**AC servo motor with holding brake and encoder, 2 kW**

**Who needs it and why**
- Builders of robots and machine tools need a drive motor for one axis. It must hold its load when the power fails and report its angle at switch-on without moving.

**Performance**
- 9.55 Nm at 2,000 rpm continuously, 28.65 Nm peak, 3,000 rpm top speed
- 400 V three-phase drive giving 6.7 A rated and 20 A peak
- Shaft load 490 N across at mid-key, 98 N along
- Holds 10 Nm at standstill with power off, released by 24 V DC ±10 %

**Must fit**
- Flange 130 mm square, spigot 110 h7, four M8 screws on a 145 mm circle
- Shaft 22 h6 projecting 55 mm, key 8 x 7 x 36, M6 end thread
- Customers' cables: receptacles MS3102R20-18P (power) and MS3102R20-29P (signal, 5 V, one serial data pair)

**Size and mass**
- At most 240 mm behind the mounting face and 125 mm above the shaft axis, plugs not counted
- At most 12 kg

**Environment**
- Still air at 40 °C, bolted to a 400 mm square metal plate
- IP65 with plugs on; gearbox oil may reach the shaft side
- Housing and power connector shell bonded to protective earth

**Service**
- Brake and encoder can each be changed without soldering

**Volume, cost and shop**
- 10,000 a year
- Factory cost aim: €280
- We are a motor maker. New tooling is capped at €400,000 in total, and hand work at two hours a motor.

The designer's answer:

**What the axis asks of the motor**

9.55 Nm at 2,000 rpm (209 rad/s) is 2 kW. The side load of 490 N acts 36.5 mm ahead of the mounting face. With bearing centres 11.5 and 167 mm behind that face, the front bearing carries 490 x 203.5 / 155.5 = 641 N and the rear one 151 N. The hard limits are length, heat in still air, and a brake that must work both worn and hot.

**Torque inside 240 mm**

A distributed winding has coil ends of about 25 mm. My potted ends are 9.7 mm in front and 13.8 mm at the rear, so it would add some 26 mm to a 220 mm motor and break the limit. I therefore wind single coils on 12 teeth, against 10 poles.

The stack is 84 mm long with a 74 mm bore. Rated torque needs a shear stress of 9.55 / (2π x 0.037² x 0.084) = 13 kPa in the air gap, and peak torque 40 kPa. I estimate 10.8 Nm at 6.7 A and 30.0 Nm at 20 A with hot magnets, still to be tested. A stack of 80 mm would give 30.0 x 80 / 84 = 28.6 Nm, just short of the 28.65 Nm peak. At 1.62 Nm/A the motor generates 1.62 x 314 / √3 = 294 V at 3,000 rpm, which leaves room under 400 V.

Separate tooth segments would wind more easily, but they must then be joined into a true bore. I keep a one-piece ring, stamped from 0.5 mm M400-50A. Each coil has 40 turns of 1.12 mm wire. That fills about 60 % of its space with copper, which is dense for winding through a 3 mm slot mouth.

The two-hour labour limit speaks against joining 24 coil tails wire to wire by hand. They drop into a ring-shaped FR4 board that forms the star connection.

**Magnets that stay on and run smoothly**

Twenty NdFeB magnets sit on the rotor in two rows. Twelve slots and ten poles cog every 6 degrees, so the rows are turned 3 degrees apart. At 3,000 rpm a 21.9 g magnet pulls outward with 0.0219 x 314² x 0.033 = 71 N. Glue holds it, and a glass fibre band backs up the glue. The air gap is 1 mm. Windows in the rotor sheets take out about 0.47 kg.

**A housing that carries heat and grips the stator**

A die-cast housing 143.5 mm long would need 2.5 mm of draft a side in its bore at 1 degree, which must then be machined straight. A 6063 extrusion brings the cooling grooves, screw ports and hollow lobes straight from its die. The cost aim settles it. The shields are shorter and full of ribs and bosses, so they are die cast in A380, with stock only on the fitting faces.

The stack is 0.2 mm larger than its 122 mm bore. At 180 °C the housing grows about 0.45 mm and the stack drops in. At 110 °C about 0.08 mm of grip remains, or 0.04 mm in the largest H7 bore.

The corners are cut back for 13 mm socket heads. Washers do not fit.

**Shaft, thrust and oil**

The shaft is C45, hardened and ground at the seal and front bearing. At the 22 mm shoulder the side load bends it with 490 x 28.5 / 1,045 = 13 MPa. Peak torque presses the output key with 2,605 N over 32 x 3 mm, or 27 MPa.

The front 6206 bearing locates the shaft both ways, clamped in its shield by a retainer. The rear 6204 slides against a 129 N wave spring, because the aluminium housing grows more than the steel shaft. A fluororubber lip seal faces the gearbox.

**A brake that holds without power**

Behind the rear shield the brake would need a much wider cover and would shed dust beside the encoder. I put it between stator and rear shield, where the housing has room for its 112 mm diameter and the bearing hub centres it.

Six springs of 80 N clamp a toothed phenolic disc between two steel faces. At 45 mm mean radius they hold 480 x 2 x 0.045 x 0.35 = 15.1 Nm. If friction drops to 0.25, 10.8 Nm remain; at 0.45 the brake slips at 19.4 Nm. Wear to a 0.4 mm gap lowers the force to 462 N, which still holds 10.4 Nm at 0.25. Springs 0.2 mm shorter would then press with 444 N and hold 9.99 Nm, a hair too little.

The coil must beat those springs across 0.2 mm. The gaps need about 170 ampere-turns. At 21.6 V and 120 °C the coil gives 720 x 0.53 = 380. With the gap doubled by wear the need is about 340, so little is left for the iron.

Turning the magnet body from a solid 112 mm slug would waste nearly half of it. Sintering forms the bore and coil pocket directly, which serves the cost aim.

**Reading the angle with the brake shut**

The drive needs the rotor angle before anything turns, so the glass disc has an absolute track. A disc fixed straight to the motor shaft would be cheaper. But 0.02 mm of movement in the rear bearing, at the track's 10.7 mm radius, is already 0.1 degree of error. The encoder therefore has its own two small bearings, glued under preload, on a hollow hub. A 0.5 mm spring-steel tether stops its body from turning and gives way when heat moves the shaft.

**Leads, earth and water**

The height limit leaves 38 mm between housing and power receptacle. The pedestal and its gaskets take 24.8 mm, enough for lead loops that let the receptacle be lifted for soldering.

The earth lead has its own screw in the housing. Serrated washers under eight screws carry earth through the paint to the pedestal and the receptacle's shell.

O-rings seal both shields and flat nitrile gaskets the covers. Gaskets are cut on steel-rule dies, which spares moulds. One end insulator, one balance ring and one receptacle gasket each serve two places, also to save tooling.

**Building it and opening it again**

The wound stator goes into the hot housing. Once cool, its leads are soldered to the connection board and both coil ends are potted. The rotor enters with the front shield. The brake comes in on the rear shield: its disc passes over the 47 mm rear bearing, and the shaft is turned until the teeth drop in. The encoder follows and stores its zero while direct current holds the rotor.

For service, the brake's plug pulls out under the lead cap, and the brake comes off with its shield after the encoder is removed. The encoder has a plug too. Its zero must be stored again afterwards.

**Check against the brief**

- Rated torque: to be tested, estimate 10.8 Nm. Continuous heat: to be tested; I expect 100 to 110 °C in the winding.
- Peak torque: to be tested. The 30.0 Nm estimate is only 5 % above 28.65.
- 3,000 rpm on 400 V: to be tested; 294 V generated.
- Shaft loads: met. The front bearing takes 641 N across and 98 + 129 N along, or about 0.84 kN combined; its dynamic rating of about 19 kN gives over 60,000 hours at 3,000 rpm. At the shoulder, 13 MPa bending and 14 MPa peak torsion, trebled for fillet and keyway, make 82 MPa; C45 endures about 250 MPa.
- Holding 10 Nm: not shown yet. An assumed friction of 0.25 gives 10.8 Nm when new and 462 x 2 x 0.045 x 0.25 = 10.4 Nm when worn to a 0.4 mm gap. With only 4 % to spare, the lining's friction and the springs' force must still be measured; if either falls short, the brake needs stronger springs and a coil to match.
- Release at 24 V ±10 %: to be tested before any motor ships, hot, at 21.6 V and with the gap set to 0.4 mm; tightest when worn, as the gaps then take about 340 of the coil's 380 ampere-turns. The iron's share must be worked out first; above 40, the coil needs thicker wire in fewer turns.
- Angle at switch-on: absolute track fitted; to be tested.
- Flange and receptacles: met; 130 mm square, 110 mm spigot, 9 mm holes on 145 mm, inserts 20-18P and 20-29P.
- Shaft: open. The 22 mm diameter runs for 47 of the 55 mm, behind which it is 28 mm thick. The buyer must say whether his coupling clears that; if not, shoulder and seal must move back.
- Length: met, 220 of 240 mm. Height: met, 112 of 125 mm.
- Mass: met. Adding up the groups gives 10.8 of 12 kg, to be weighed.
- IP65, gearbox oil at the shaft seal and earth bonding: to be tested.
- Service without soldering: met.
- Cost, tooling and hand time: not costed. The extrusion, the sintered brake body, the connection board and the shared parts serve them, but all three must be worked out against €280, €400,000 and two hours before tools are ordered.

Trade-offs I accept: the held shaft has about 1 degree of play through teeth, key and armature. The potted winding can only be replaced with its housing. Not settled is the winding's protection: it has no temperature sensor, so the buyer must confirm that his drive works out heat from current, or a sensor must be added.

design.py (build123d, millimetres) builds the pieces and their assembly, and ends with product, the parts list, where each made piece names the folder of its shop programs. Its other words: bodies: what moves as one, the first standing still; joins: how the copies of a body hold; joints: a tree, each at 0 in the pose drawn; after: joints that move first; stops: copies that meet at the end of a range; springs: their two ends; cables: drawn only; order: each copy with the way it comes from, and how far; show: about six seconds of the product at work; stands: false if it is held, hung or bolted down; mounted: what a wall, door or bench holds; in_place: wound, tied or threaded where it sits; yearly: how many are made in a year; spec: the ratings, loads, sizes and flows of such a product; drives: what moves each axis; tools: tool points with their payload. Part 1 of 3:

FILE: design.py
"""AC servo motor, 2 kW, 400 V, 130 mm flange, with holding brake, oil seal and optical encoder.

Sizes called ..._Z are places along the shaft, counted from the mounting face; the shaft end is +Z and the receptacles point to +Y.
"""
from math import asin, atan2, cos, degrees, hypot, radians, sin, sqrt, tan

from build123d import *


# Frame and mounting face: flange 130, spigot 110 h7, four holes for M8 on PCD 145
FRAME = 130
AXIS_H = FRAME / 2
FLANGE_T, FLANGE_CORNER = 11.5, 13
SPIGOT_D, SPIGOT_H, SPIGOT_EDGE = 110, 6, 0.8
BOLT_CIRCLE, BOLT_HOLE, BOLT_DRAFT = 145, 9, 1.5
NOTCH, NOTCH_EDGE, NOTCH_ROOT = 44.5, 4, 6.5
FACE_STEPS, FACE_STEP = (27.5, 32, 43.5, 50), 1.5
TIE_R, TIE_ANGLE = 68, 56
TIE_HOLE, FRONT_SINK, REAR_SINK = 6.6, (11.5, 7), (10.5, 5)
DRAFT, CORE_DRAFT = 1, 2
LEAD_IN, SMALL_EDGE = 0.5, 0.3
TAP_DRILL = {2: 1.6, 2.5: 2.05, 3: 2.5, 4: 3.3, 6: 5}
DRILL_POINT, M4_HOLE = 140, 4.5
M4_THREAD = (7.2, 8.5)  # a pair is tapped depth and drilled depth
LOCK_WASHER, BOND_WASHER = (4.3, 8, 0.5), (3.2, 6, 0.4)  # DIN 6798, as bore, outside, thickness
M4_SEAL, M3_SEAL = (4.5, 7, 1), (3.1, 6.4, 1)  # bonded seals

# Housing
HOUSING_FRONT_Z, HOUSING_REAR_Z = -18, -161.5
HOUSING_L = HOUSING_FRONT_Z - HOUSING_REAR_Z
GROOVE_W, GROOVE_PITCH, GROOVE_OUTER, GROOVE_DEPTH = 4.3, 5.8, 34.3, 3.5
SIDE_GROOVES, TOP_GROOVES = 3, 2  # the underside is grooved like the top
FRONT_SEAT_D, STATOR_D, REAR_SEAT_D = 121, 122, 123  # stepped bore, cut from one end
TIE_THREAD, FOOT_THREAD = 18, (5, 6)
TIE_RELIEF = 6  # the rear ports are drilled out so deep before their threads begin, which lets the screws stretch over 1.75 diameters
LOBE_WALL, LOBE_CORNER = 2.3, 1.5  # the four lobes without a tie screw are hollow
LEAD_SLOT, LEAD_SLOT_Z, DAM_T = (24, 5), -119.6, 2
BRAKE_LEAD_HOLE, BRAKE_LEAD_Z, BRAKE_PLUG_HOLE = 8, -135, 9
GROMMET_H, GROMMET_TIGHT = 4, 0.2
POWER_LEAD, BEND = 1.8, 5.6  # AWG 18 in ETFE
BRAKE_LEAD, BRAKE_BEND, BRAKE_LANE = 1.2, 3.6, 2.8  # AWG 24 in ETFE

# Spigots of both shields, each with a 1.5 mm O-ring squeezed by a fifth
PILOT_L, PILOT_PLAY, PILOT_WALL = 5.5, 0.1, 3.2
CORD, CORD_GROOVE_W, CORD_GROOVE_DEPTH, CORD_AT = 1.5, 2, 1.18, 2.5

# Bearings as bore, outside, width, outside of the inner ring; lip seal DIN 3760
FRONT_BEARING, FRONT_BEARING_Z = (30, 62, 16, 40.2), -3.5
REAR_BEARING, REAR_BEARING_Z = (20, 47, 14, 28.6), -160
ENCODER_BEARING = (12, 21, 5, 14.9)
BALL_SHARE = 0.29  # a ball's diameter over the difference of outside and bore
SEAL, SEAL_Z = (28, 40, 5), 0
WAVE_ROOM, WAVE_RING, WAVE_T, WAVES, WAVE_SET = 2, (39, 46.5), 0.46, 4, 0.3
RETAINER_Z, BEARING_NIP = FRONT_BEARING_Z - FRONT_BEARING[2], 0.2  # the outer ring stands proud of its seat, so that the retainer clamps it
FRONT_HUB_Z = RETAINER_Z + BEARING_NIP
SEAL_SHOULDER_D = 37  # passes the press's sleeve and the bearing's snap ring
FRONT_HUB_R, RIB_W, BOSS_D = 36.5, 3, 9
CORE_DEPTH, CAST_FILLET = 13, 1
CORE_TAIL, LOBE_CORE, TIE_CORE = ((61, 19), 1.9), ((57.8, 37.6), 4.7), ((58.7, 27.5), 3.2)  # centre and radius
CORNER_CORE = ((48.1, 41.3), 1.8)
RETAINER_R, RETAINER_ANGLES, BOSS_CORE_D = 40, (90, 210, 330), 4
BOSS_CORE_DEPTH = 7  # blind, so that no oil passes the seal by
RETAINER_RELIEF = 4  # the bosses are drilled out so deep before their threads begin, which lets the screws stretch over 1.5 diameters
RETAINER_T, RETAINER_RING, RETAINER_EAR = 2, (54, 72), 6

# Rear shield, from its joint with the housing
REAR_T = 9.5
REAR_WALL, BRAKE_SEAT = 4, -2.5
LOBE_CORE_D, REAR_CORE_DEPTH = 9, 6.5
SIDE_CORE = ((61.3, 18.5), 1.6), ((60.3, 27.3), 2.6)  # its two ends as centre and radius
REAR_HUB_D, REAR_HUB_TOP, REAR_HUB_END, REAR_HUB_HOLE = 56, 1.5, -18, 32
POST_R, POST_D, POST_END, POST_DRAFT, POST_ANGLES, POST_THREAD = 27, 7, -27.5, 1.5, (45, 225), (6.5, 7.5)
COVER_PILOT_D, COVER_PILOT_H = 62.6, 2.5
COVER_SCREW_R, COVER_SCREW_ANGLES = 40.5, (45, 135, 225, 315)

# Shaft: 22 h6 x 55, key DIN 6885 AB 8 x 7 x 36, end thread M6 x 20
SHAFT_D, SHAFT_END_Z, END_CHAMFER, SHOULDER_Z, SHOULDER_R = 22, 55, 1, 8, 1
KEY_W, KEY_H, KEYWAY_DEPTH, KEY_L, KEY_Z = 8, 7, 4, 36, 18.5
END_THREAD, CENTRE_SHARE, KEY_TIGHT = (20, 23), 1.2, 0.02  # centre's width over the thread's; keyways P9
SEAT_TIGHT = 0.01  # k5 bearing seats
SEAT_FRONT_Z, ABUTMENT_D = 0.5, 36
COLLAR_D, COLLAR_Z = 40, -25
CORE_SEAT_D, CORE_TIGHT, CORE_SEAT_END_Z = 36, 0.06, -121  # knurled
HUB_SHOULDER_D, HUB_SEAT_D = 30, 25
REAR_SEAT_END_Z, NECK_D = -176, 14
STUB_D, STUB_Z, STUB_L, STUB_THREAD = 8, -179.5, 16, (10, 13)
FRONT_CLIP, HUB_CLIP = (29, 1.5, 2.3), (23.9, 1.2, 3)  # snap ring SW 30 and circlip DIN 471, as groove, thickness, width
CLIP_PLAY = 0.1

# Stator: 12 teeth
STACK_Z, STACK_L, SHEET = -32, 84, 0.5
SHEETS = round(STACK_L / SHEET)
STACK_END_Z = STACK_Z - STACK_L
TEETH, FIRST_TOOTH = 12, 105
STATOR_BORE, BACK_NOTCH = 74, (8, 2.8)  # notch behind each tooth as diameter and depth; the press's nest clocks the stack by them
SHRINK = 0.2  # the stack drops into the housing at 180 C; at 110 C in an H7 bore it is still 0.04 tight, which holds 300 Nm
TOOTH_W, TOOTH_NECK, TOOTH_ROOT = 9.5, 39, 54.2
SLOT_MOUTH, SHOE_R, SLOT_CORNER = 3, 38.2, 0.75
LINER_T = 0.5
WEDGE_W, WEDGE_TONGUE, WEDGE_PLAY = 8.4, (2.8, 37.4), 0.1  # tongue as width and distance from the axis
PLATE_T, CROWN_H, INSULATOR_D = 1.5, 1, (74.6, 116)
INNER_FENCE, OUTER_FENCE = (13, 1.2, 7), (14, 1.8, 10)  # width, thickness, height
LINER_L = STACK_L + 2 * PLATE_T
PEG_D, PEG_H, PEG_TEETH = 1.4, 2.4, (3, 4, 7, 8)
COIL_FROM, COIL_TO, COIL_BUILD = 39.7, 53.4, (3.4, 6.2)
TURNS, WIRE_D, TAIL, TAIL_OUT = 40, 1.12, (7, 49), 0.8
BOARD_T = 1.6
RING_D, RING_Z = (78, 117), STACK_END_Z - OUTER_FENCE[2]
PHASE_PAD_R, PHASE_PADS = 55.7, {"U": 81, "V": 90, "W": 99}
FENCE_GAP = (21, 6)  # width and depth of the way for the phase leads between two outer fences
TAIL_HOLE, PHASE_HOLE, PEG_HOLE = 1.4, 1.7, 1.9
# Resin covers both coil ends, the connection ring and all its joints; heights count from the stack's ends
FRONT_RESIN = ((41.5, 7.4), (COIL_TO, 9.7), (56.5, 9.7), (56.8, 7.8))
RESIN_COVER = 1.4
REAR_RESIN_H = OUTER_FENCE[2] + BOARD_T + TAIL_OUT + RESIN_COVER

# Rotor: 10 poles in two rows, half a cogging period apart
POLES, SKEW = 10, 3
CORE_D, CORE_RIB = 62, (1.2, 0.8)
CORE_WINDOWS, CORE_SPOKE, WINDOW_CORNER = (40.6, 53), 2.5, 1.2
MAGNET_W, MAGNET_H, MAGNET_EDGE, MAGNET_L = 17.8, 4.75, 1.9, STACK_L / 2
ROTOR_D, GLUE = 72, 0.03
BALANCE_D, BALANCE_T, BALANCE_HOLES = 68, 3, (4, 27, 10)

# Spring-applied brake
# 480 N on two faces at 45 mm hold 15.1 Nm with the lining's friction of 0.35, and 10.8 Nm if that falls to 0.25, or 10.4 Nm when worn; the backlash is 1 degree
# At 120 C and 21.6 V the coil pulls 770 N across the new gap; when wear has doubled the gap, opening takes about 340 of its 380 ampere-turns
BRAKE_D, BRAKE_BORE = 112, REAR_HUB_D + 0.2
BRAKE_BACK_Z, BRAKE_L, BRAKE_GAP = HOUSING_REAR_Z + BRAKE_SEAT, 22, 0.2
BRAKE_POCKET, BRAKE_SLOT_W = (72.5, 92.5, 17.5), 8
ARMATURE_T, ARMATURE_BORE, COUNTER_T, COUNTER_BORE, COUNTER_EAR = 4, 56, 3, 80, 6.5
DISC_T, DISC_D, DISC_BAND, DISC_RELIEF = 4, 97, 83, 0.3  # only the band outside DISC_BAND rubs
ARMATURE_Z = BRAKE_BACK_Z + BRAKE_L + BRAKE_GAP
DISC_Z = ARMATURE_Z + ARMATURE_T
COUNTER_Z = DISC_Z + DISC_T
SPACER_D, SPACER_BORE, SPACER_L, SPACER_PLAY = 7, 4.1, BRAKE_GAP + ARMATURE_T + DISC_T, 0.2
SPACER_R, SPACER_ANGLES, COUNTERSINK = 52.5, (30, 150, 270), 9
MOUNT_R, MOUNT_ANGLES = 50.5, (20, 160, 270)  # uneven, so that the brake fits its shield only with the socket up
SPRINGS, SPRING_D, SPRING_WIRE, SPRING_COILS, SPRING_FREE = 6, 7, 1.2, 7, 20.4
SPRING_POCKET, SPRING_R = (7.3, 15), (BRAKE_D + BRAKE_POCKET[1]) / 4
SPRING_FITTED = SPRING_POCKET[1] + BRAKE_GAP
BOBBIN_H, BOBBIN_WALL, BOBBIN_PLAY, BOBBIN_TONGUE, RESIN_SUNK = 16.6, 1, 0.2, (7.2, 58), 0.4
BOBBIN_Z = BRAKE_BACK_Z + BRAKE_L - BRAKE_POCKET[2]
HUB_Z, HUB_L, HUB_BOSS_D, HUB_KEY_L, HUB_KEYWAY = -131.5, 20, 38, 18, 3.3
HUB_KEYWAY_W, KEYWAY_CORNER = KEY_W + 0.07, 0.16  # broached to the middle of DIN 6885's slip fit, 8 D10, on a key of 8 h9
SPLINES, SPLINE_ROOT, SPLINE_TIP, SPLINE_W, SPLINE_L = 24, 48, 53, (4, 2.4), 9  # the disc passes over the rear bearing
SPLINE_PLAY, HUB_LEAD_IN, DISC_LEAD_IN = (0.1, 0.3), 1.5, 0.6  # play at each flank and at the tips

# Sockets with latching plugs as ways, pitch, height, and height with the plug
SIGNAL_SOCKET, BRAKE_SOCKET, SOCKET_T = (5, 1.25, 4.05, 7.3), (2, 2, 7, 13.5), 4.25
SIGNAL_SOCKET_R, BRAKE_SOCKET_R = 14, 53.5
BRAKE_SOCKET_Z = BOBBIN_Z + BOBBIN_H - BOBBIN_WALL - SOCKET_T / 2

# Encoder: a reflective sensor reads an absolute and an incremental track, so the rotor's angle is known at power-up with the brake shut
# The sizes of tether and body run rearward
TETHER_Z, TETHER_T, TETHER_BEND, TETHER_RING = -181.2, 0.5, 2, (22, 34)
LEG_W, LEG_CORNER, POST_LEG_R, FOOT_END_R = 12, 3, 21.4, 30.2
POST_Z = HOUSING_REAR_Z + POST_END
ENCODER_Z = -183.3
ENCODER_D, ENCODER_L, ENCODER_NECK, ENCODER_FLATS, ENCODER_ROOM = 42, 17.1, (34, 5.4), 39, (30, 11.2)
ENCODER_LIP = (18.6, 1)
PRELOAD_GAP = ENCODER_ROOM[1] - ENCODER_LIP[1] - 2 * ENCODER_BEARING[2]  # the bearings stand apart, so that they can be set against each other
TETHER_SCREW_AT, TETHER_THREAD, BOARD_THREAD = 8.4, (6, 7), (5, 6)
POST_LEG_H, BODY_LEG_H = TETHER_Z - POST_Z, TETHER_Z - ENCODER_Z + TETHER_SCREW_AT  # to the foot and to the screw
CODE_DISC, TRACK_R = (26, 1), 10.7
SENSOR_H, SENSOR_GAP = 0.9, 1.5  # the sensor allows 0.5 more or less, and 0.4 sideways
CODE_DISC_AT = ENCODER_L - SENSOR_H - SENSOR_GAP - CODE_DISC[1]
ENCODER_HUB_L, ENCODER_HUB_FLOOR, ENCODER_FLANGE, SLIP = 19, 2.5, (20, 1.5), 0.02
BOARD_D, BOARD_BORE, BOARD_SCREW_R, BOARD_ANGLES, BOARD_HOLE = ENCODER_D, 11, 18, (30, 150, 270), 2.2
BOARD_Z = ENCODER_Z - ENCODER_L

# Gaskets as cut and as squeezed; cast lands round the screws of cover, pedestal and cap set the squeeze
GASKET_T, GASKET_GAP = 1, 0.8
COVER_LAND, FOOT_LAND, CAP_LAND, LAND_PLAY = 7.6, 6, 5.8, 0.5
CAP_GAP = 0.3

# Encoder cover
COVER_Z, COVER_END_Z = HOUSING_REAR_Z - REAR_T - GASKET_GAP, -220
COVER_L = COVER_Z - COVER_END_Z
COVER_R, COVER_WALL, COVER_FOOT, COVER_EAR = 34.2, 2.6, (38, 4), 6.5
COVER_SEAT_W, COVER_SEAT_H = 41, 48
COVER_SEAT_T, COVER_SEAT_HOLE, COVER_RAIL = 4, 27, (12.6, 3.4)  # a rail under each row of screws keeps their holes blind
COVER_RIBS, COVER_RIB_PITCH, COVER_RIB_W, COVER_RIB_R = 21, 13.4, 3.4, 35.8

# Receptacles MS3102R20, the environment-resisting class: thread 1 1/4-18 UNEF, flange 38.1, holes 29.4 apart
POWER_Z, SIGNAL_Z = -105.5, -200
SHELL_FLANGE, SHELL_FLANGE_T, SHELL_HOLES = 38.1, 2.6, 29.4
SHELL_D, SHELL_BORE, SHELL_H, SHELL_PITCH, SHELL_TURNS = 31.75, 28.5, 22.2, 1.41, 11
SHELL_TAIL, INSERT_D, INSERT_TOP, CUP_L = (25.4, 7), 23, 6, 3
INSERT_TIGHT, PIN_TIGHT = 0.4, 0.2  # the rubber insert seals in its shell and round each pin
THICK_PIN, THIN_PIN = (2.4, 20), (1.6, 15.5)
# Insert 20-18P, lettered clockwise from the key; its size 16 contacts, earth among them, are the shorter ones, so the plug is never pulled live
THICK_PINS = {"F": (6.3, 0), "I": (0, 0), "B": (-6.3, 0)}
THIN_PINS = {"G": (4.8, -6), "H": (0, -8), "A": (-4.8, -6), "C": (-4.8, 6), "D": (0, 8), "E": (4.8, 6)}
SIGNAL_RINGS = (("ABCDEFGHJKL", 8.6), ("MNPRS", 4.4), ("T", 0))

# Power pedestal, lead cap and label; in their own sizes +Y is rearward and +Z is up
PEDESTAL, PEDESTAL_H, PEDESTAL_FOOT, PEDESTAL_CORNER = 41, 23.2, (52, 2.8), 3
PEDESTAL_SCREWS, FLUTE_D = (45, 29), 6.8
WELL, WELL_BOSS, SHELL_THREAD = 33, 7.2, (5.4, 6.2)
EARTH_AT, LUG_TURN, LUG_T, LUG_L = (-11.2, 0), -75, 0.8, 10
CAP_Z, CAP_END_Z = POWER_Z - PEDESTAL / 2 - CAP_GAP, -155
CAP_L = CAP_Z - CAP_END_Z
CAP_W, CAP_H, CAP_SHOULDER, CAP_HEAD, CAP_RIDGE, CAP_SLOPE = 26, 11.7, 8.2, 10.7, 9, (8.5, 7.3)
CAP_SCREW, CAP_WALL, CAP_DRAFT = (8.3, 17.2), 2, 1.5
CAP_TUNNEL = (9, 21.5, 6.3)
LABEL, LABEL_Z = (50, 29, 0.2), -65.8


def polar(r, angle):
    return (r * cos(radians(angle)), r * sin(radians(angle)))


def lean(height, angle=DRAFT):
    """How far a drafted wall leans over that height."""
    return height * tan(radians(angle))


def rearward(z=0):
    """A sketch plane that faces away from the shaft end."""
    return Plane((0, 0, z), x_dir=(-1, 0, 0), z_dir=(0, 0, -1))


def half_section(*points):
    """An outline of (radius, z) points, to be revolved about Z."""
    with BuildSketch(Plane.XZ) as sketch:
        Polygon(*points, align=None)
    return sketch.sketch


def ring_section(bore, outside, z0, z1):
    return half_section((bore / 2, z0), (outside / 2, z0), (outside / 2, z1), (bore / 2, z1))


def root_edges(room):
    """The sharp outside edges of a cored room, which would be sharp inside corners of the casting."""
    normals = {}
    for face in room.faces():
        for edge in face.edges():
            normals.setdefault(edge, []).append(face.normal_at(edge @ 0.5))
    return [edge for edge, (a, *b) in normals.items() if b and a.get_angle(b[0]) > 20 and not room.is_inside(edge @ 0.5 + (a - b[0]) * 0.05)]


def tapped_hole(d, thread, drilled):
    """A blind tapped hole that runs down from z = 0."""
    core = TAP_DRILL[d] / 2
    with BuildPart() as hole:
        revolve(half_section((0, 0), (d / 2, 0), (d / 2, -thread), (core, -thread), (core, -drilled), (0, -drilled - core / tan(radians(DRILL_POINT / 2)))))
    return hole.part


def relief_hole(d, depth):
    """A clearance hole ahead of a thread, from z = 0 down, with the drill's point."""
    with BuildPart() as hole:
        revolve(half_section((0, 0), (d / 2, 0), (d / 2, -depth), (0, -depth - d / 2 / tan(radians(DRILL_POINT / 2)))))
    return hole.part


TIES = [polar(TIE_R, TIE_ANGLE + 90 * k) for k in range(4)]
SPARE_LOBES = [(-x, y) for x, y in TIES]
BOLTS = [polar(BOLT_CIRCLE / 2, 45 + 90 * k) for k in range(4)]
RETAINER_SCREWS = [polar(RETAINER_R, a) for a in RETAINER_ANGLES]
COVER_SCREWS = [polar(COVER_SCREW_R, a) for a in COVER_SCREW_ANGLES]
POSTS = [polar(POST_R, a) for a in POST_ANGLES]
TETHER_ANGLES = [a + 90 for a in POST_ANGLES]
BOARD_SCREWS = [polar(BOARD_SCREW_R, a) for a in BOARD_ANGLES]
SPACERS = [polar(SPACER_R, a) for a in SPACER_ANGLES]
BRAKE_MOUNTS = [polar(MOUNT_R, a) for a in MOUNT_ANGLES]
SPRING_PLACES = [polar(SPRING_R, 360 * k / SPRINGS) for k in range(SPRINGS)]
SHELL_SCREWS = [(x * SHELL_HOLES / 2, y * SHELL_HOLES / 2) for x in (-1, 1) for y in (-1, 1)]
FOOT_SCREWS = [(x * PEDESTAL_SCREWS[0] / 2, y * PEDESTAL_SCREWS[1] / 2) for x in (-1, 1) for y in (-1, 1)]
CAP_SCREWS = [(x * CAP_SCREW[0], CAP_SCREW[1]) for x in (-1, 1)]
SIGNAL_PINS = {name: polar(r, 270 - 360 * (k + 0.5) / len(names)) for names, r in SIGNAL_RINGS for k, name in enumerate(names)}
TOOTH_ANGLES = [FIRST_TOOTH + 360 * k / TEETH for k in range(TEETH)]
HALF_SLOT = 180 / TEETH
BACK_NOTCHES = [polar((STATOR_D + BACK_NOTCH[0]) / 2 - BACK_NOTCH[1], a) for a in TOOTH_ANGLES]
PHASE_LANDS = [polar(PHASE_PAD_R, a) for a in PHASE_PADS.values()]
PEG_R = TOOTH_ROOT + OUTER_FENCE[1] / 2
PEGS = [polar(PEG_R, TOOTH_ANGLES[k]) for k in PEG_TEETH]
TAIL_R, TAIL_ANGLE = hypot(*TAIL), degrees(atan2(*TAIL))


# Housing and shields

def frame_outline(plane):
    """The square of the frame, its corners cut back for the 13 mm heads of M8 socket screws, which take no washer and 18 Nm."""
    with BuildSketch(plane) as sketch:
        Rectangle(FRAME, 2 * NOTCH)
        Rectangle(2 * NOTCH, FRAME)
        outer = [v for v in sketch.vertices() if max(abs(v.X), abs(v.Y)) > AXIS_H - 0.01]
        fillet([v for v in sketch.vertices() if v not in outer], NOTCH_ROOT)
        fillet([v for v in sketch.vertices() if max(abs(v.X), abs(v.Y)) > AXIS_H - 0.01], NOTCH_EDGE)
    return sketch.sketch


def lobe_hollow():
    with BuildSketch() as sketch:
        Rectangle(AXIS_H - GROOVE_DEPTH - LOBE_WALL, NOTCH - LOBE_WALL, align=(Align.MIN, Align.MIN))
        Circle(REAR_SEAT_D / 2 + LOBE_WALL, mode=Mode.SUBTRACT)
        fillet(sketch.vertices(), LOBE_CORNER)
    return sketch.sketch


def housing_profile():
    """The extruded section without its bore: cooling grooves, four screw ports at the core size of M6, and four hollow lobes."""
    with BuildSketch() as sketch:
        add(frame_outline(Plane.XY))
        for turn, count in ((0, SIDE_GROOVES), (90, TOP_GROOVES)):
            with PolarLocations(AXIS_H, 2, turn):
                with Locations([(0, side * (GROOVE_OUTER - k * GROOVE_PITCH)) for side in (-1, 1) for k in range(count)]):
                    RectangleRounded(2 * GROOVE_DEPTH, GROOVE_W, 0.6, mode=Mode.SUBTRACT)
        with Locations(TIES):
            Circle(TAP_DRILL[6] / 2, mode=Mode.SUBTRACT)
        with PolarLocations(0, 4):
            add(lobe_hollow(), mode=Mode.SUBTRACT)
    return sketch.sketch


def housing_bore():
    """The turned bore from the rear end forward, as (radius, z): rear spigot seat, stator seat, shoulder, front spigot seat."""
    front, stator, rear = FRONT_SEAT_D / 2, STATOR_D / 2, REAR_SEAT_D / 2
    shoulder, stack_end = STACK_Z - HOUSING_REAR_Z, STACK_END_Z - HOUSING_REAR_Z
    return [(rear + LEAD_IN, 0), (rear, 1.4), (rear, stack_end - 2), (stator, stack_end - 0.5), (stator, shoulder), (front, shoulder),
            (front, HOUSING_L - 1.4), (front + LEAD_IN, HOUSING_L)]


def housing_top(z):
    """The housing's top face at that place along the shaft."""
    return Plane((0, AXIS_H, z - HOUSING_REAR_Z), x_dir=(1, 0, 0), z_dir=(0, 1, 0))


def make_housing():
    with BuildPart() as housing:
        extrude(housing_profile(), HOUSING_L)
        revolve(half_section((0, 0), *housing_bore(), (0, HOUSING_L)), mode=Mode.SUBTRACT)
        with Locations([(x, y, z) for x, y in TIES for z in (TIE_RELIEF + TIE_THREAD / 2, HOUSING_L - TIE_THREAD / 2)]):
            Cylinder(3, TIE_THREAD, mode=Mode.SUBTRACT)
        with Locations([Pos(xy) * rearward().location for xy in TIES]):
            add(relief_hole(TIE_HOLE, TIE_RELIEF), mode=Mode.SUBTRACT)
        # Ways for the leads and the brake's plug, threads for the lead cap and the earth screw
        with BuildSketch(housing_top(LEAD_SLOT_Z)):
            SlotOverall(*LEAD_SLOT)
        with BuildSketch(housing_top(BRAKE_LEAD_Z)):
            Circle(BRAKE_LEAD_HOLE / 2)
        with BuildSketch(housing_top(BRAKE_SOCKET_Z)):
            Circle(BRAKE_PLUG_HOLE / 2)
        with BuildSketch(housing_top(CAP_Z)):
            with Locations(CAP_SCREWS):
                Circle(1.5)
        with BuildSketch(housing_top(POWER_Z)):
            with Locations(EARTH_AT):
                Circle(2)
        extrude(amount=-8, mode=Mode.SUBTRACT)
        with Locations(housing_top(POWER_Z)):
            with Locations(FOOT_SCREWS):
                add(tapped_hole(3, *FOOT_THREAD), mode=Mode.SUBTRACT)
    return housing.part


def pilot_outline(seat_d, z, way):
    """The outside of a shield's spigot from its root to its tip, with the O-ring groove and a lead-in."""
    r = (seat_d - PILOT_PLAY) / 2
    near, far = CORD_AT - CORD_GROOVE_W / 2, CORD_AT + CORD_GROOVE_W / 2
    return [(radius, z + way * h) for radius, h in
            ((r, 0), (r, near), (r - CORD_GROOVE_DEPTH, near), (r - CORD_GROOVE_DEPTH, far), (r, far), (r, PILOT_L - LEAD_IN), (r - LEAD_IN, PILOT_L))]


def front_bore():
    """From the bearing's mouth forward, as (radius, z): bearing seat, room for the circlip, seal shoulder, seal seat."""
    seat, shoulder, seal = FRONT_BEARING[1] / 2, SEAL_SHOULDER_D / 2, SEAL[1] / 2
    return [(seat + LEAD_IN, FRONT_HUB_Z), (seat, FRONT_HUB_Z + LEAD_IN), (seat, FRONT_BEARING_Z), (27, FRONT_BEARING_Z), (27, SEAL_Z - 1.5),
            (shoulder, SEAL_Z - 1.5), (shoulder, SEAL_Z), (seal, SEAL_Z), (seal, SPIGOT_H - SPIGOT_EDGE), (seal + SPIGOT_EDGE, SPIGOT_H)]


def teardrop(small, large):
    """Two circles, each as centre and radius, with their tangents."""
    (a, ra), (b, rb) = ((Vector(centre), r) for centre, r in (small, large))
    slant = 90 + degrees(asin((rb - ra) / (b - a).length))
    left, right = ((b - a).normalized().rotate(Axis.Z, side * slant) for side in (1, -1))
    with BuildSketch() as sketch:
        Polygon(a + right * ra, b + right * rb, b + left * rb, a + left * ra, align=None)
        for centre, r in (small, large):
            with Locations(centre):
                Circle(r)
    return sketch.sketch


def front_shield_room():
    """What the die's core keeps free for the coil ends, round the bearing hub, its six ribs and its three bosses."""
    rim, rim_z = FRONT_SEAT_D / 2 - PILOT_WALL, HOUSING_FRONT_Z - PILOT_L
    with BuildPart() as room:
        revolve(half_section((0, rim_z), (rim, rim_z), (rim - lean(18.5, CORE_DRAFT), -5), (51, -0.5), (FRONT_HUB_R + 2, -0.5),
                             (FRONT_HUB_R + lean(17.5, CORE_DRAFT), -2), (FRONT_HUB_R, FRONT_HUB_Z), (0, FRONT_HUB_Z)))
        with BuildSketch(rearward()):
            with PolarLocations(46.5, 6, RETAINER_ANGLES[0]):
                Rectangle(23, RIB_W + 1)
        extrude(amount=14, taper=CORE_DRAFT, mode=Mode.SUBTRACT)
        with BuildSketch(rearward()):
            with PolarLocations(RETAINER_R - 2, len(RETAINER_ANGLES), RETAINER_ANGLES[0]):
                SlotCenterToCenter(4, BOSS_D + 1)
        extrude(amount=-FRONT_HUB_Z, taper=CORE_DRAFT, mode=Mode.SUBTRACT)
        fillet([e for e in root_edges(room.part) if e.center().Z > FRONT_HUB_Z], CAST_FILLET)
    return room.part


def boss_core():
    """The cored hole that opens a retainer's boss from the spigot's face."""
    field, r = SPIGOT_H - 2 * FACE_STEP, BOSS_CORE_D / 2
    with BuildPart() as core:
        revolve(half_section((0, field), (r, field), (r - lean(BOSS_CORE_DEPTH, CORE_DRAFT), field - BOSS_CORE_DEPTH), (0, field - BOSS_CORE_DEPTH)))
    return core.part


def bolt_core(top=0):
    """A cored mounting hole up to that height. Its narrow end lies under the screw's head, which so has its full seat."""
    with BuildPart() as core:
        revolve(half_section((0, -FLANGE_T), (BOLT_HOLE / 2, -FLANGE_T), (BOLT_HOLE / 2 + lean(FLANGE_T + top, BOLT_DRAFT), top), (0, top)))
    return core.part


def front_shield_body():
    """The front shield before its screw holes are drilled."""
    r1, r2, r3, r4 = FACE_STEPS
    top, mid, low, slope = SPIGOT_H, SPIGOT_H - FACE_STEP, SPIGOT_H - 2 * FACE_STEP, 0.5
    joint = Plane.XY.offset(HOUSING_FRONT_Z)
    with BuildPart() as shield:
        with BuildSketch(rearward()):
            RectangleRounded(FRAME, FRAME, FLANGE_CORNER)
        extrude(amount=FLANGE_T, taper=DRAFT)
        extrude(frame_outline(rearward()), -HOUSING_FRONT_Z, taper=DRAFT)
        with Locations(BOLTS):
            add(bolt_core(), mode=Mode.SUBTRACT)
        # Mounting spigot with its stepped face
        revolve(half_section((0, 0), (SPIGOT_D / 2, 0), (SPIGOT_D / 2, top - SPIGOT_EDGE), (SPIGOT_D / 2 - SPIGOT_EDGE, top), (r4, top), (r4 - slope, mid),
                             (r3, mid), (r3 - slope, low), (r2, low), (r2 - slope, mid), (r1 + slope, mid), (r1, top), (0, top)))
        # Spigot for the housing, cored room and bores
        revolve(half_section((0, HOUSING_FRONT_Z), *pilot_outline(FRONT_SEAT_D, HOUSING_FRONT_Z, -1), (0, HOUSING_FRONT_Z - PILOT_L)))
        add(front_shield_room(), mode=Mode.SUBTRACT)
        revolve(half_section((0, FRONT_HUB_Z), *front_bore(), (0, SPIGOT_H)), mode=Mode.SUBTRACT)
        # The heavy places between the round room and the square are cored out
        with BuildSketch(joint):
            with PolarLocations(0, 4):
                add([teardrop(CORE_TAIL, LOBE_CORE), mirror(teardrop(CORE_TAIL, TIE_CORE), Plane.XZ, Mode.PRIVATE)])
                with Locations(CORNER_CORE[0], CORNER_CORE[0][::-1]):
                    Circle(CORNER_CORE[1])
        extrude(amount=CORE_DEPTH, taper=CORE_DRAFT, mode=Mode.SUBTRACT)
        with Locations(RETAINER_SCREWS):
            add(boss_core(), mode=Mode.SUBTRACT)
    return shield.part


def make_front_shield():
    with BuildPart() as shield:
        add(front_shield_body())
        with Locations(TIES):
            CounterBoreHole(TIE_HOLE / 2, FRONT_SINK[0] / 2, FRONT_SINK[1], -HOUSING_FRONT_Z)
        with Locations([rearward(FRONT_HUB_Z).location * Pos(p) for p in RETAINER_SCREWS]):
            add(tapped_hole(4, *(RETAINER_RELIEF + depth for depth in M4_THREAD)), mode=Mode.SUBTRACT)
            add(relief_hole(M4_HOLE, RETAINER_RELIEF), mode=Mode.SUBTRACT)
    return shield.part


REAR_SEAT_FLOOR = REAR_BEARING_Z - REAR_BEARING[2] - WAVE_ROOM - HOUSING_REAR_Z


def rear_bore():
    """From the bearing's mouth rearward, as (radius, z): an H7 seat in which the outer ring slides, and the floor for the wave spring."""
    seat = REAR_BEARING[1] / 2 + 0.01
    return [(seat + LEAD_IN, REAR_HUB_TOP), (seat, REAR_HUB_TOP - LEAD_IN), (seat, REAR_SEAT_FLOOR), (REAR_HUB_HOLE / 2, REAR_SEAT_FLOOR), (REAR_HUB_HOLE / 2, REAR_HUB_END)]


def rear_shield_room():
    """What the die's core keeps free for the brake, round the pilot, seven ribs and their bosses."""
    rim, hub, floor = REAR_SEAT_D / 2 - PILOT_WALL, (REAR_HUB_D - PILOT_PLAY) / 2, REAR_WALL - REAR_T
    with BuildPart() as room:
        revolve(half_section((0, PILOT_L), (rim, PILOT_L), (rim - lean(10, CORE_DRAFT), floor + 1), (rim - 1.5, floor), (hub + 2, floor), (hub + 1, floor + 1),
                             (hub + 0.9, BRAKE_SEAT), (hub, BRAKE_SEAT), (hub, REAR_HUB_TOP - LEAD_IN), (hub - LEAD_IN, REAR_HUB_TOP), (0, REAR_HUB_TOP)))
        with BuildSketch(Plane.XY.offset(floor)):
            for angle in MOUNT_ANGLES + COVER_SCREW_ANGLES:
                with PolarLocations(43, 1, angle):
                    Rectangle(32, RIB_W)
        extrude(amount=2, taper=5, mode=Mode.SUBTRACT)
        with BuildSketch(Plane.XY.offset(floor)):
            for r, angles in ((MOUNT_R, MOUNT_ANGLES), (COVER_SCREW_R, COVER_SCREW_ANGLES)):
                with Locations([Rot(0, 0, a) * Pos(r, 0) for a in angles]):
                    Circle(BOSS_D / 2)
        extrude(amount=BRAKE_SEAT - floor, taper=5, mode=Mode.SUBTRACT)
        fillet([e for e in root_edges(room.part) if e.center().Z < BRAKE_SEAT - 0.1], 0.6)
    return room.part


def rear_cores(plane):
    """Where the heavy places between the round room and the square are cored out."""
    with BuildSketch(plane) as sketch:
        with Locations(TIES):
            Circle(LOBE_CORE_D / 2)
        with PolarLocations(0, 4):
            add([teardrop(*SIDE_CORE), mirror(teardrop(*SIDE_CORE), Plane.XZ, Mode.PRIVATE)])
    return sketch.sketch


def rear_shield_body():
    """The rear shield before its screw holes are drilled."""
    hub, pilot, step = REAR_HUB_D / 2, COVER_PILOT_D / 2, -REAR_T - COVER_PILOT_H
    with BuildPart() as shield:
        extrude(frame_outline(rearward()), REAR_T, taper=DRAFT)
        # Spigot and cored inner face
        revolve(half_section((0, 0), *pilot_outline(REAR_SEAT_D, 0, 1), (0, PILOT_L)))
        add(rear_shield_room(), mode=Mode.SUBTRACT)
        # Pilot for the cover, bearing hub and posts for the encoder's tether
        revolve(half_section((0, -REAR_T), (pilot, -REAR_T), (pilot - 0.1, step + LEAD_IN), (pilot - 0.6, step), (hub + 0.3, step), (hub, REAR_HUB_END), (0, REAR_HUB_END)))
        with BuildSketch(rearward(step)):
            with Locations([(-x, y) for x, y in POSTS]):
                Circle(POST_D / 2)
        extrude(amount=step - POST_END, taper=POST_DRAFT)
        revolve(half_section((0, REAR_HUB_TOP), *rear_bore(), (0, REAR_HUB_END)), mode=Mode.SUBTRACT)
        extrude(rear_cores(rearward()), REAR_CORE_DEPTH, taper=3, mode=Mode.SUBTRACT)
    return shield.part


def make_rear_shield():
    with BuildPart() as shield:
        add(rear_shield_body())
        # Sunk tie screws, screws of the brake, threads for the cover and the tether
        with Locations(rearward(-REAR_T)):
            with Locations(SPARE_LOBES):
                CounterBoreHole(TIE_HOLE / 2, REAR_SINK[0] / 2, REAR_SINK[1], REAR_T)
            with Locations(BRAKE_MOUNTS):
                Hole(M4_HOLE / 2, REAR_T)
            with Locations(COVER_SCREWS):
                Hole(2, REAR_T)
        with Locations([rearward(POST_END).location * Pos(-x, y) for x, y in POSTS]):
            add(tapped_hole(3, *POST_THREAD), mode=Mode.SUBTRACT)
    return shield.part


# Encoder cover, pedestal and lead cap

def keyhole(plane, r, width, height, corner):
    """A circle with a rectangle that rises from it."""
    with BuildSketch(plane) as sketch:
        Circle(r)
        Rectangle(width, height, align=(Align.CENTER, Align.MIN))
        fillet([v for v in sketch.vertices() if v.Y > r / 2], corner)
    return sketch.sketch


def cover_foot(plane):
    with BuildSketch(plane) as sketch:
        Circle(COVER_FOOT[0])
        Rectangle(COVER_SEAT_W + 5, COVER_SEAT_H, align=(Align.CENTER, Align.MIN))
        with Locations(COVER_SCREWS):
            Circle(COVER_EAR)
        fillet([v for v in sketch.vertices() if v.Y > COVER_SCREW_R / 2 or abs(v.X) > COVER_SCREW_R / 3], 1.5)
    return sketch.sketch


def cover_room(plane):
    side, top, (rail, drop) = COVER_SEAT_W / 2 - COVER_WALL, COVER_SEAT_H - COVER_SEAT_T, COVER_RAIL
    right = [(side, 0), (side, top - drop), (rail, top - drop), (rail - drop, top)]
    with BuildSketch(plane) as sketch:
        Circle(COVER_R - COVER_WALL)
        Polygon(*right, *[(-x, y) for x, y in reversed(right)], align=None)
        fillet([v for v in sketch.vertices() if v.Y > COVER_R / 2], 2.5)
    return sketch.sketch


def cover_inside():
    with BuildPart() as inside:
        extrude(cover_room(rearward()), COVER_L - COVER_WALL, taper=1.3)
        fillet(inside.edges().group_by(Axis.Z)[0], CAST_FILLET)
    return inside.part


def cover_body():
    """The encoder cover as cast, with stock on the receptacle's seat."""
    with BuildPart() as cover:
        extrude(keyhole(rearward(), COVER_R, COVER_SEAT_W, COVER_SEAT_H + 1.2, 1), COVER_L, taper=DRAFT)
        with BuildSketch(rearward()):
            with PolarLocations(COVER_RIB_R - COVER_RIB_W / 2 - 0.7, COVER_RIBS, 270 - COVER_RIB_PITCH * (COVER_RIBS - 1) / 2, COVER_RIB_PITCH * COVER_RIBS):
                SlotCenterToCenter(1.4, COVER_RIB_W)
        extrude(amount=COVER_L, taper=DRAFT)
        extrude(cover_foot(rearward()), COVER_FOOT[1], taper=CORE_DRAFT)
        add(cover_inside(), mode=Mode.SUBTRACT)
        with BuildSketch():
            with Locations(COVER_SCREWS):
                Circle(COVER_LAND / 2)
        extrude(amount=GASKET_GAP)
        with BuildSketch(rearward(GASKET_GAP)):
            with Locations(COVER_SCREWS):
                Circle(2.4)
        extrude(amount=GASKET_GAP + COVER_FOOT[1], taper=CORE_DRAFT, mode=Mode.SUBTRACT)
    return cover.part


COVER_SEAT = Plane((0, COVER_SEAT_H, SIGNAL_Z - COVER_Z), x_dir=(1, 0, 0), z_dir=(0, 1, 0))


def make_encoder_cover():
    with BuildPart() as cover:
        add(cover_body())
        split(bisect_by=COVER_SEAT, keep=Keep.BOTTOM)
        with BuildSketch(COVER_SEAT):
            Circle(COVER_SEAT_HOLE / 2)
        extrude(amount=-COVER_SEAT_T - COVER_RAIL[1] - 2, mode=Mode.SUBTRACT)
        with Locations(COVER_SEAT):
            with Locations(SHELL_SCREWS):
                add(tapped_hole(3, *SHELL_THREAD), mode=Mode.SUBTRACT)
    return cover.part


def pedestal_well():
    """The room for the leads, between four corner bosses; the housing is its floor."""
    with BuildPart() as well:
        with BuildSketch(rearward(PEDESTAL_H)) as mouth:
            Rectangle(WELL, WELL)
            with Locations(SHELL_SCREWS):
                Circle(WELL_BOSS / 2, mode=Mode.SUBTRACT)
            fillet(mouth.vertices(), 2)
        extrude(amount=PEDESTAL_H, taper=CORE_DRAFT)
    return well.part


def pedestal_body():
    """The pedestal before its threads are cut."""
    with BuildPart() as pedestal:
        with BuildSketch():
            RectangleRounded(PEDESTAL, PEDESTAL, PEDESTAL_CORNER)
        extrude(amount=PEDESTAL_H, taper=DRAFT)
        with Locations([(x, y, 0) for x, y in FOOT_SCREWS]):
            Cone(FLUTE_D / 2, FLUTE_D / 2 + lean(PEDESTAL_H), PEDESTAL_H, align=(Align.CENTER, Align.CENTER, Align.MIN), mode=Mode.SUBTRACT)
        with BuildSketch():
            RectangleRounded(PEDESTAL_FOOT[0], PEDESTAL, PEDESTAL_CORNER)
        extrude(amount=PEDESTAL_FOOT[1], taper=DRAFT)
        add(pedestal_well(), mode=Mode.SUBTRACT)
        with BuildSketch():
            with Locations(FOOT_SCREWS):
                Circle(FOOT_LAND / 2)
        extrude(amount=-GASKET_GAP)
        with Locations([(x, y, -GASKET_GAP) for x, y in FOOT_SCREWS]):
            Cone(1.7, 1.85, GASKET_GAP + PEDESTAL_FOOT[1], align=(Align.CENTER, Align.CENTER, Align.MIN), mode=Mode.SUBTRACT)
    return pedestal.part


def make_pedestal():
    with BuildPart() as pedestal:
        add(pedestal_body())
        with Locations([(x, y, PEDESTAL_H) for x, y in SHELL_SCREWS]):
            add(tapped_hole(3, *SHELL_THREAD), mode=Mode.SUBTRACT)
    return pedestal.part


def cap_room():
    """The tunnel over the brake's plug and leads, the cored head and the screw holes; the rim is closed all round."""
    with BuildPart() as room:
        with BuildSketch():
            with Locations((0, CAP_WALL + 1)):
                RectangleRounded(*CAP_TUNNEL[:2], 2, align=(Align.CENTER, Align.MIN))
        extrude(amount=CAP_TUNNEL[2], taper=3)
        fillet(room.edges().group_by(Axis.Z)[-1], CAST_FILLET)
        with BuildSketch():
            with Locations((0, CAP_WALL + 0.5)):
                RectangleRounded(CAP_W - 6, CAP_HEAD - 2 * CAP_WALL, 2, align=(Align.CENTER, Align.MIN))
        extrude(amount=CAP_H - CAP_WALL - 0.5, taper=3)
        fillet(room.edges().group_by(Axis.Z)[-1], CAST_FILLET)
        with Locations([(x, y, -GASKET_GAP) for x, y in CAP_SCREWS]):
            Cone(1.9, 1.7, GASKET_GAP + CAP_SHOULDER, align=(Align.CENTER, Align.CENTER, Align.MIN))
    return room.part


def make_lead_cap():
    with BuildPart() as cap:
        with BuildSketch():
            RectangleRounded(CAP_W, CAP_L, 1.5, align=(Align.CENTER, Align.MIN))
        extrude(amount=CAP_H, taper=CAP_DRAFT)
        with BuildSketch(Plane.YZ):
            Polygon((CAP_L - CAP_SLOPE[0], CAP_H), (CAP_L, CAP_H - CAP_SLOPE[1]), (CAP_L, CAP_H), align=None)
        extrude(amount=CAP_W, both=True, mode=Mode.SUBTRACT)
        # A shoulder for a screw on each side of the ridge
        with BuildSketch(rearward(CAP_H)):
            with Locations([(side * (CAP_RIDGE + CAP_W) / 2, CAP_HEAD) for side in (-1, 1)]):
                RectangleRounded(CAP_W, CAP_L, 1.5, align=(Align.CENTER, Align.MIN))
        extrude(amount=CAP_H - CAP_SHOULDER, taper=3, mode=Mode.SUBTRACT)
        with BuildSketch():
            with Locations(CAP_SCREWS):
                Circle(CAP_LAND / 2)
        extrude(amount=-GASKET_GAP)
        add(cap_room(), mode=Mode.SUBTRACT)
    return cap.part


# Gaskets and label

def make_cover_gasket():
    with BuildPart() as gasket:
        with BuildSketch():
            add(cover_foot(Plane.XY))
            add(cover_room(Plane.XY), mode=Mode.SUBTRACT)
            with Locations(COVER_SCREWS):
                Circle((COVER_LAND + LAND_PLAY) / 2, mode=Mode.SUBTRACT)
        extrude(amount=GASKET_T)
    return gasket.part


def make_pedestal_gasket():  # one sheet under pedestal and lead cap, each of which presses it all round its own openings
    with BuildPart() as gasket:
        with BuildSketch():
            RectangleRounded(PEDESTAL_FOOT[0], PEDESTAL, PEDESTAL_CORNER)
            RectangleRounded(CAP_W, POWER_Z - CAP_END_Z, 1.5, align=(Align.CENTER, Align.MIN))
            with Locations([(x * 1.1, y) for x, y in FOOT_SCREWS]):
                SlotCenterToCenter(PEDESTAL_SCREWS[0] / 10, FOOT_LAND + LAND_PLAY, mode=Mode.SUBTRACT)
            RectangleRounded(WELL - 1.5, WELL - 1.5, 5, mode=Mode.SUBTRACT)
            with Locations((0, POWER_Z - BRAKE_LEAD_Z), (0, POWER_Z - BRAKE_SOCKET_Z)):
                Circle(BRAKE_LEAD_HOLE / 2, mode=Mode.SUBTRACT)
            with Locations([(x, y + POWER_Z - CAP_Z) for x, y in CAP_SCREWS]):
                Circle((CAP_LAND + LAND_PLAY) / 2, mode=Mode.SUBTRACT)
        extrude(amount=GASKET_T)
    return gasket.part


def make_receptacle_gasket():
    with BuildPart() as gasket:
        with BuildSketch():
            RectangleRounded(SHELL_FLANGE + 0.9, SHELL_FLANGE + 0.9, 4)
            Circle(SHELL_TAIL[0] / 2 + 0.3, mode=Mode.SUBTRACT)
            with Locations(SHELL_SCREWS):
                Circle(1.6, mode=Mode.SUBTRACT)
        extrude(amount=GASKET_T)
    return gasket.part


def make_phase_grommet():  # carries five leads through the housing's slot and dams the resin
    with BuildPart() as grommet:
        with BuildSketch():
            SlotOverall(*(size + GROMMET_TIGHT for size in LEAD_SLOT))
            with Locations([(x, 0) for x, _ in PHASE_LANDS]):
                Circle(POWER_LEAD / 2 + 0.05, mode=Mode.SUBTRACT)
            with Locations((-BRAKE_LANE, 0), (BRAKE_LANE, 0)):
                Circle(BRAKE_LEAD / 2 + 0.05, mode=Mode.SUBTRACT)
        extrude(amount=DAM_T)
    return grommet.part


def make_label():
    with BuildPart() as label:
        with BuildSketch():
            RectangleRounded(*LABEL[:2], 1)
        extrude(amount=LABEL[2])
    return label.part


# Shaft

COLLAR_END_Z = STACK_Z + BALANCE_T
FRONT_GROOVE = (FRONT_BEARING_Z + FRONT_CLIP[1] + CLIP_PLAY, FRONT_BEARING_Z)
HUB_GROOVE = (HUB_Z - HUB_L, HUB_Z - HUB_L - HUB_CLIP[1] - CLIP_PLAY)
HUB_KEY_Z = HUB_Z - HUB_L / 2

# Each step of the shaft from its front end rearward, as (diameter, where it begins, where it ends)
SHAFT_STEPS = [
    (SHAFT_D, SHAFT_END_Z, SHOULDER_Z),
    (SEAL[0], SHOULDER_Z, SEAT_FRONT_Z),
    (FRONT_BEARING[0] + SEAT_TIGHT, SEAT_FRONT_Z, RETAINER_Z),
    (ABUTMENT_D, RETAINER_Z, COLLAR_Z),
    (COLLAR_D, COLLAR_Z, COLLAR_END_Z),
    (CORE_SEAT_D + CORE_TIGHT, COLLAR_END_Z, CORE_SEAT_END_Z),
    (HUB_SHOULDER_D, CORE_SEAT_END_Z, HUB_Z),
    (HUB_SEAT_D - SLIP, HUB_Z, REAR_BEARING_Z),
    (REAR_BEARING[0] + SEAT_TIGHT, REAR_BEARING_Z, REAR_SEAT_END_Z),
    (NECK_D, REAR_SEAT_END_Z, STUB_Z),
    (STUB_D - SLIP, STUB_Z, STUB_Z - STUB_L),
]


def shaft_outline(steps):
    """(radius, z) from the front end rearward; each step has a lead-in on the side that faces away from the collar."""
    points = []
    for d, front, rear in steps:
        r, edge = d / 2, END_CHAMFER if front == SHAFT_END_Z else LEAD_IN
        points += [(r - edge, front), (r, front - edge)] if front >= COLLAR_Z else [(r, front)]
        points += [(r, rear + edge), (r - edge, rear)] if front <= COLLAR_Z else [(r, rear)]
    return points


def make_shaft():
    with BuildPart() as shaft:
        revolve(half_section((0, SHAFT_END_Z), *shaft_outline(SHAFT_STEPS), (0, STUB_Z - STUB_L)))
        fillet(shaft.edges().filter_by(GeomType.CIRCLE).filter_by_position(Axis.Z, SHOULDER_Z - 0.01, SHOULDER_Z + 0.01).sort_by(SortBy.RADIUS)[0], SHOULDER_R)
        revolve(ring_section(FRONT_CLIP[0], COLLAR_D, *FRONT_GROOVE), mode=Mode.SUBTRACT)
        revolve(ring_section(HUB_CLIP[0], COLLAR_D, *HUB_GROOVE), mode=Mode.SUBTRACT)
        with BuildSketch(Plane((0, SHAFT_D / 2 - KEYWAY_DEPTH, KEY_Z + KEY_L), x_dir=(0, 0, 1), z_dir=(0, 1, 0))):
            SlotOverall(2 * KEY_L, KEY_W - KEY_TIGHT)
        with BuildSketch(Plane((0, HUB_SEAT_D / 2 - KEYWAY_DEPTH, HUB_KEY_Z), x_dir=(0, 0, 1), z_dir=(0, 1, 0))):
            SlotOverall(HUB_KEY_L, KEY_W - KEY_TIGHT)
        extrude(amount=KEY_H, mode=Mode.SUBTRACT)
        # Both end threads begin in a 60 degree centre
        for plane, d, thread in ((Plane.XY.offset(SHAFT_END_Z), 6, END_THREAD), (rearward(STUB_Z - STUB_L), 4, STUB_THREAD)):
            with Locations(plane):
                add(tapped_hole(d, *thread), mode=Mode.SUBTRACT)
                Cone(0, CENTRE_SHARE * d / 2, CENTRE_SHARE * d / 2 * sqrt(3), align=(Align.CENTER, Align.CENTER, Align.MAX), mode=Mode.SUBTRACT)
    return shaft.part


def make_key(length=KEY_L, round_ends=1):
    """DIN 6885 parallel key, along X from 0: form AB has one round end, form A two."""
    with BuildPart() as key:
        with BuildSketch():
            with Locations((length / 2, 0)):
                SlotOverall(length, KEY_W)
                if round_ends == 1:
                    Rectangle(length / 2, KEY_W, align=(Align.MIN, Align.CENTER))
        extrude(amount=KEY_H)
        chamfer(key.edges().group_by(Axis.Z)[-1], 0.3)
    return key.part


# Stator

def slot_corners():
    """The right half of a slot that lies on +Y, from the shoe to the middle of the yoke."""
    c, s = cos(radians(HALF_SLOT)), sin(radians(HALF_SLOT))
    on_tooth = [(v * s - TOOTH_W / 2 * c, v * c + TOOTH_W / 2 * s) for v in (TOOTH_NECK, TOOTH_ROOT)]
    return [(SLOT_MOUTH / 2, SHOE_R), *on_tooth, (0, TOOTH_ROOT / c)]


def slot_outline(bore):
    right = slot_corners()
    with BuildSketch() as slot:
        Polygon((SLOT_MOUTH / 2, bore / 2 - 1), *right, *[(-x, y) for x, y in right[-2::-1]], (-SLOT_MOUTH / 2, bore / 2 - 1), align=None)
        fillet([v for v in slot.vertices() if v.Y > SHOE_R + 0.1], SLOT_CORNER)
    return slot.sketch


def slotted_ring(bore, outside):
    with BuildSketch() as sketch:
        Circle(outside / 2)
        Circle(bore / 2, mode=Mode.SUBTRACT)
        with PolarLocations(0, TEETH):
            add(slot_outline(bore), mode=Mode.SUBTRACT)
    return sketch.sketch


def make_stator_lamination():
    with BuildPart() as lamination:
        with BuildSketch():
            add(slotted_ring(STATOR_BORE, STATOR_D + SHRINK))
            with Locations(BACK_NOTCHES):
                Circle(BACK_NOTCH[0] / 2, mode=Mode.SUBTRACT)
        extrude(amount=SHEET)
    return lamination.part


def liner_corners():
    """The liner's outside, from the tip of one shoe round the slot to the tip of the other."""
    right = slot_corners()
    return right + [(-x, y) for x, y in right[-2::-1]]


def make_slot_liner():
    with BuildPart() as liner:
        extrude(liner_section(), LINER_L, dir=(0, 0, 1))
    return liner.part


def liner_section():
    corners = [Vector(p) for p in liner_corners()]
    normals = [(b - a).normalized().rotate(Axis.Z, 90) for a, b in zip(corners, corners[1:])]
    inner = [p + (m + n) * (LINER_T / (1 + m.dot(n))) for p, m, n in zip(corners, normals[:1] + normals, normals + normals[-1:])]
    with BuildSketch() as sketch:
        with BuildLine():
            FilletPolyline(*corners, radius=SLOT_CORNER)
            FilletPolyline(*inner, radius=SLOT_CORNER - LINER_T)
            Line(corners[0], inner[0])
            Line(corners[-1], inner[-1])
        make_face()
    return sketch.sketch


def wedge_section():
    """It lies on both lips of the liner, under both coils, and its tongue shuts the slot's mouth."""
    (x0, y0), (x1, y1) = slot_corners()[:2]
    slope, tongue, wing = (y1 - y0) / (x1 - x0), WEDGE_TONGUE[0] / 2, WEDGE_W / 2
    on_lip = [(x, y0 + slope * (x - x0) + LINER_T * hypot(1, slope)) for x in (tongue - WEDGE_PLAY, wing)]
    under_coil = [(x, (COIL_FROM - WEDGE_PLAY) / cos(radians(HALF_SLOT)) - x * tan(radians(HALF_SLOT))) for x in (wing, 2 * tongue)]
    right = [(on_lip[0][0], WEDGE_TONGUE[1]), *on_lip, *under_coil]
    with BuildSketch() as sketch:
        Polygon(*right, *[(-x, y) for x, y in reversed(right)], align=None)
    return sketch.sketch


def make_slot_wedge():
    with BuildPart() as wedge:
        extrude(wedge_section(), LINER_L, dir=(0, 0, 1))
    return wedge.part


def make_end_insulator():
    inner_r = INSULATOR_D[0] / 2
    with BuildPart() as tooth:
        # A rounded crown under the wire, and a fence on each side of the coil
        with BuildSketch(Plane.XZ.offset(-TOOTH_NECK - 0.4)) as crown:
            with Locations((0, PLATE_T)):
                Trapezoid(TOOTH_W, CROWN_H, 87, align=(Align.CENTER, Align.MIN))
            fillet(crown.vertices().group_by(Axis.Y)[-1], 0.8 * CROWN_H)
        extrude(amount=TOOTH_NECK + 0.4 - TOOTH_ROOT - 0.5)
        with BuildSketch(Plane.XY.offset(PLATE_T)):
            Circle(inner_r + INNER_FENCE[1])
            Circle(inner_r, mode=Mode.SUBTRACT)
            Rectangle(INNER_FENCE[0], FRAME, align=(Align.CENTER, Align.MIN), mode=Mode.INTERSECT)
        with BuildSketch(Plane.XY.offset(PLATE_T)):
            with Locations((0, PEG_R)):
                RectangleRounded(*OUTER_FENCE[:2], 0.5)
        inner_fence, outer_fence = tooth.pending_faces
        extrude(inner_fence, INNER_FENCE[2] - PLATE_T, taper=DRAFT)
        extrude(outer_fence, OUTER_FENCE[2] - PLATE_T, taper=0.6)
    with BuildPart() as insulator:
        extrude(slotted_ring(*INSULATOR_D), PLATE_T)
        with PolarLocations(0, TEETH, FIRST_TOOTH - 90):
            add(tooth.part)
        with Locations([(x, y, OUTER_FENCE[2]) for x, y in PEGS]):
            Cone(PEG_D / 2, PEG_D / 2 - 0.1, PEG_H, align=(Align.CENTER, Align.CENTER, Align.MIN))
        # Two fences are cut back where the outer phase leads reach the connection ring
        with BuildSketch(rearward(OUTER_FENCE[2])):
            with Locations((0, PHASE_PAD_R)):
                Rectangle(FENCE_GAP[0], OUTER_FENCE[0])
        extrude(amount=FENCE_GAP[1], taper=DRAFT, mode=Mode.SUBTRACT)
    return insulator.part


def make_coil():
    """All turns on the tooth that lies on +Y, drawn as one pack, with both tails."""
    window = (TOOTH_W + 2 * LINER_T, STACK_L + 2 * (PLATE_T + CROWN_H))
    with BuildPart() as coil:
        for v, build in zip((COIL_FROM, COIL_TO), COIL_BUILD):
            with BuildSketch(Plane.XZ.offset(-v)):
                RectangleRounded(window[0] + 2 * build, window[1] + 2 * build, 1.2 + build)
        loft(ruled=True)
        with BuildSketch(Plane.XZ):
            RectangleRounded(*window, 1.2)
        extrude(amount=-AXIS_H, mode=Mode.SUBTRACT)
        with BuildSketch(Plane.XY.offset(STACK_L / 2)):
            with Locations((-TAIL[0], TAIL[1]), TAIL):
                Circle(WIRE_D / 2)
        extrude(amount=OUTER_FENCE[2] + BOARD_T + TAIL_OUT)
    return coil.part


def make_connection_ring():
    with BuildPart() as ring:
        with BuildSketch():
            Circle(RING_D[1] / 2)
            Circle(RING_D[0] / 2, mode=Mode.SUBTRACT)
            for places, d in (([polar(TAIL_R, a + side * TAIL_ANGLE) for a in TOOTH_ANGLES for side in (-1, 1)], TAIL_HOLE),
                              (PHASE_LANDS, PHASE_HOLE), (PEGS, PEG_HOLE)):
                with Locations(places):
                    Circle(d / 2, mode=Mode.SUBTRACT)
        extrude(amount=BOARD_T)
    return ring.part


DAM_H = AXIS_H - (GASKET_T - GASKET_GAP) / 2 - DAM_T
BRAKE_LANE_H = DAM_H - BRAKE_BEND


def potting(outline, turn):
    """Resin on one end of the stack, inside that outline of (radius, height); what runs on into the slots is left undrawn"""
    bore, plate = STATOR_BORE / 2, INSULATOR_D[1] / 2
    with BuildPart() as resin:
        revolve(half_section((bore, PLATE_T), (plate, PLATE_T), (plate, 0), *outline, (bore, outline[-1][1])))
        add(make_end_insulator(), mode=Mode.SUBTRACT)
        with Locations((0, 0, -STACK_L / 2)):
            with PolarLocations(0, TEETH, FIRST_TOOTH - 90):
                add(make_coil(), rotation=(0, turn, 0), mode=Mode.SUBTRACT)
    return resin.part


def make_front_potting():
    """Its face is stepped to clear the retainer's screws and the shield's spigot."""
    seat = FRONT_SEAT_D / 2
    return potting([(seat, 0), (seat, FRONT_RESIN[-1][1]), *reversed(FRONT_RESIN)], 180)
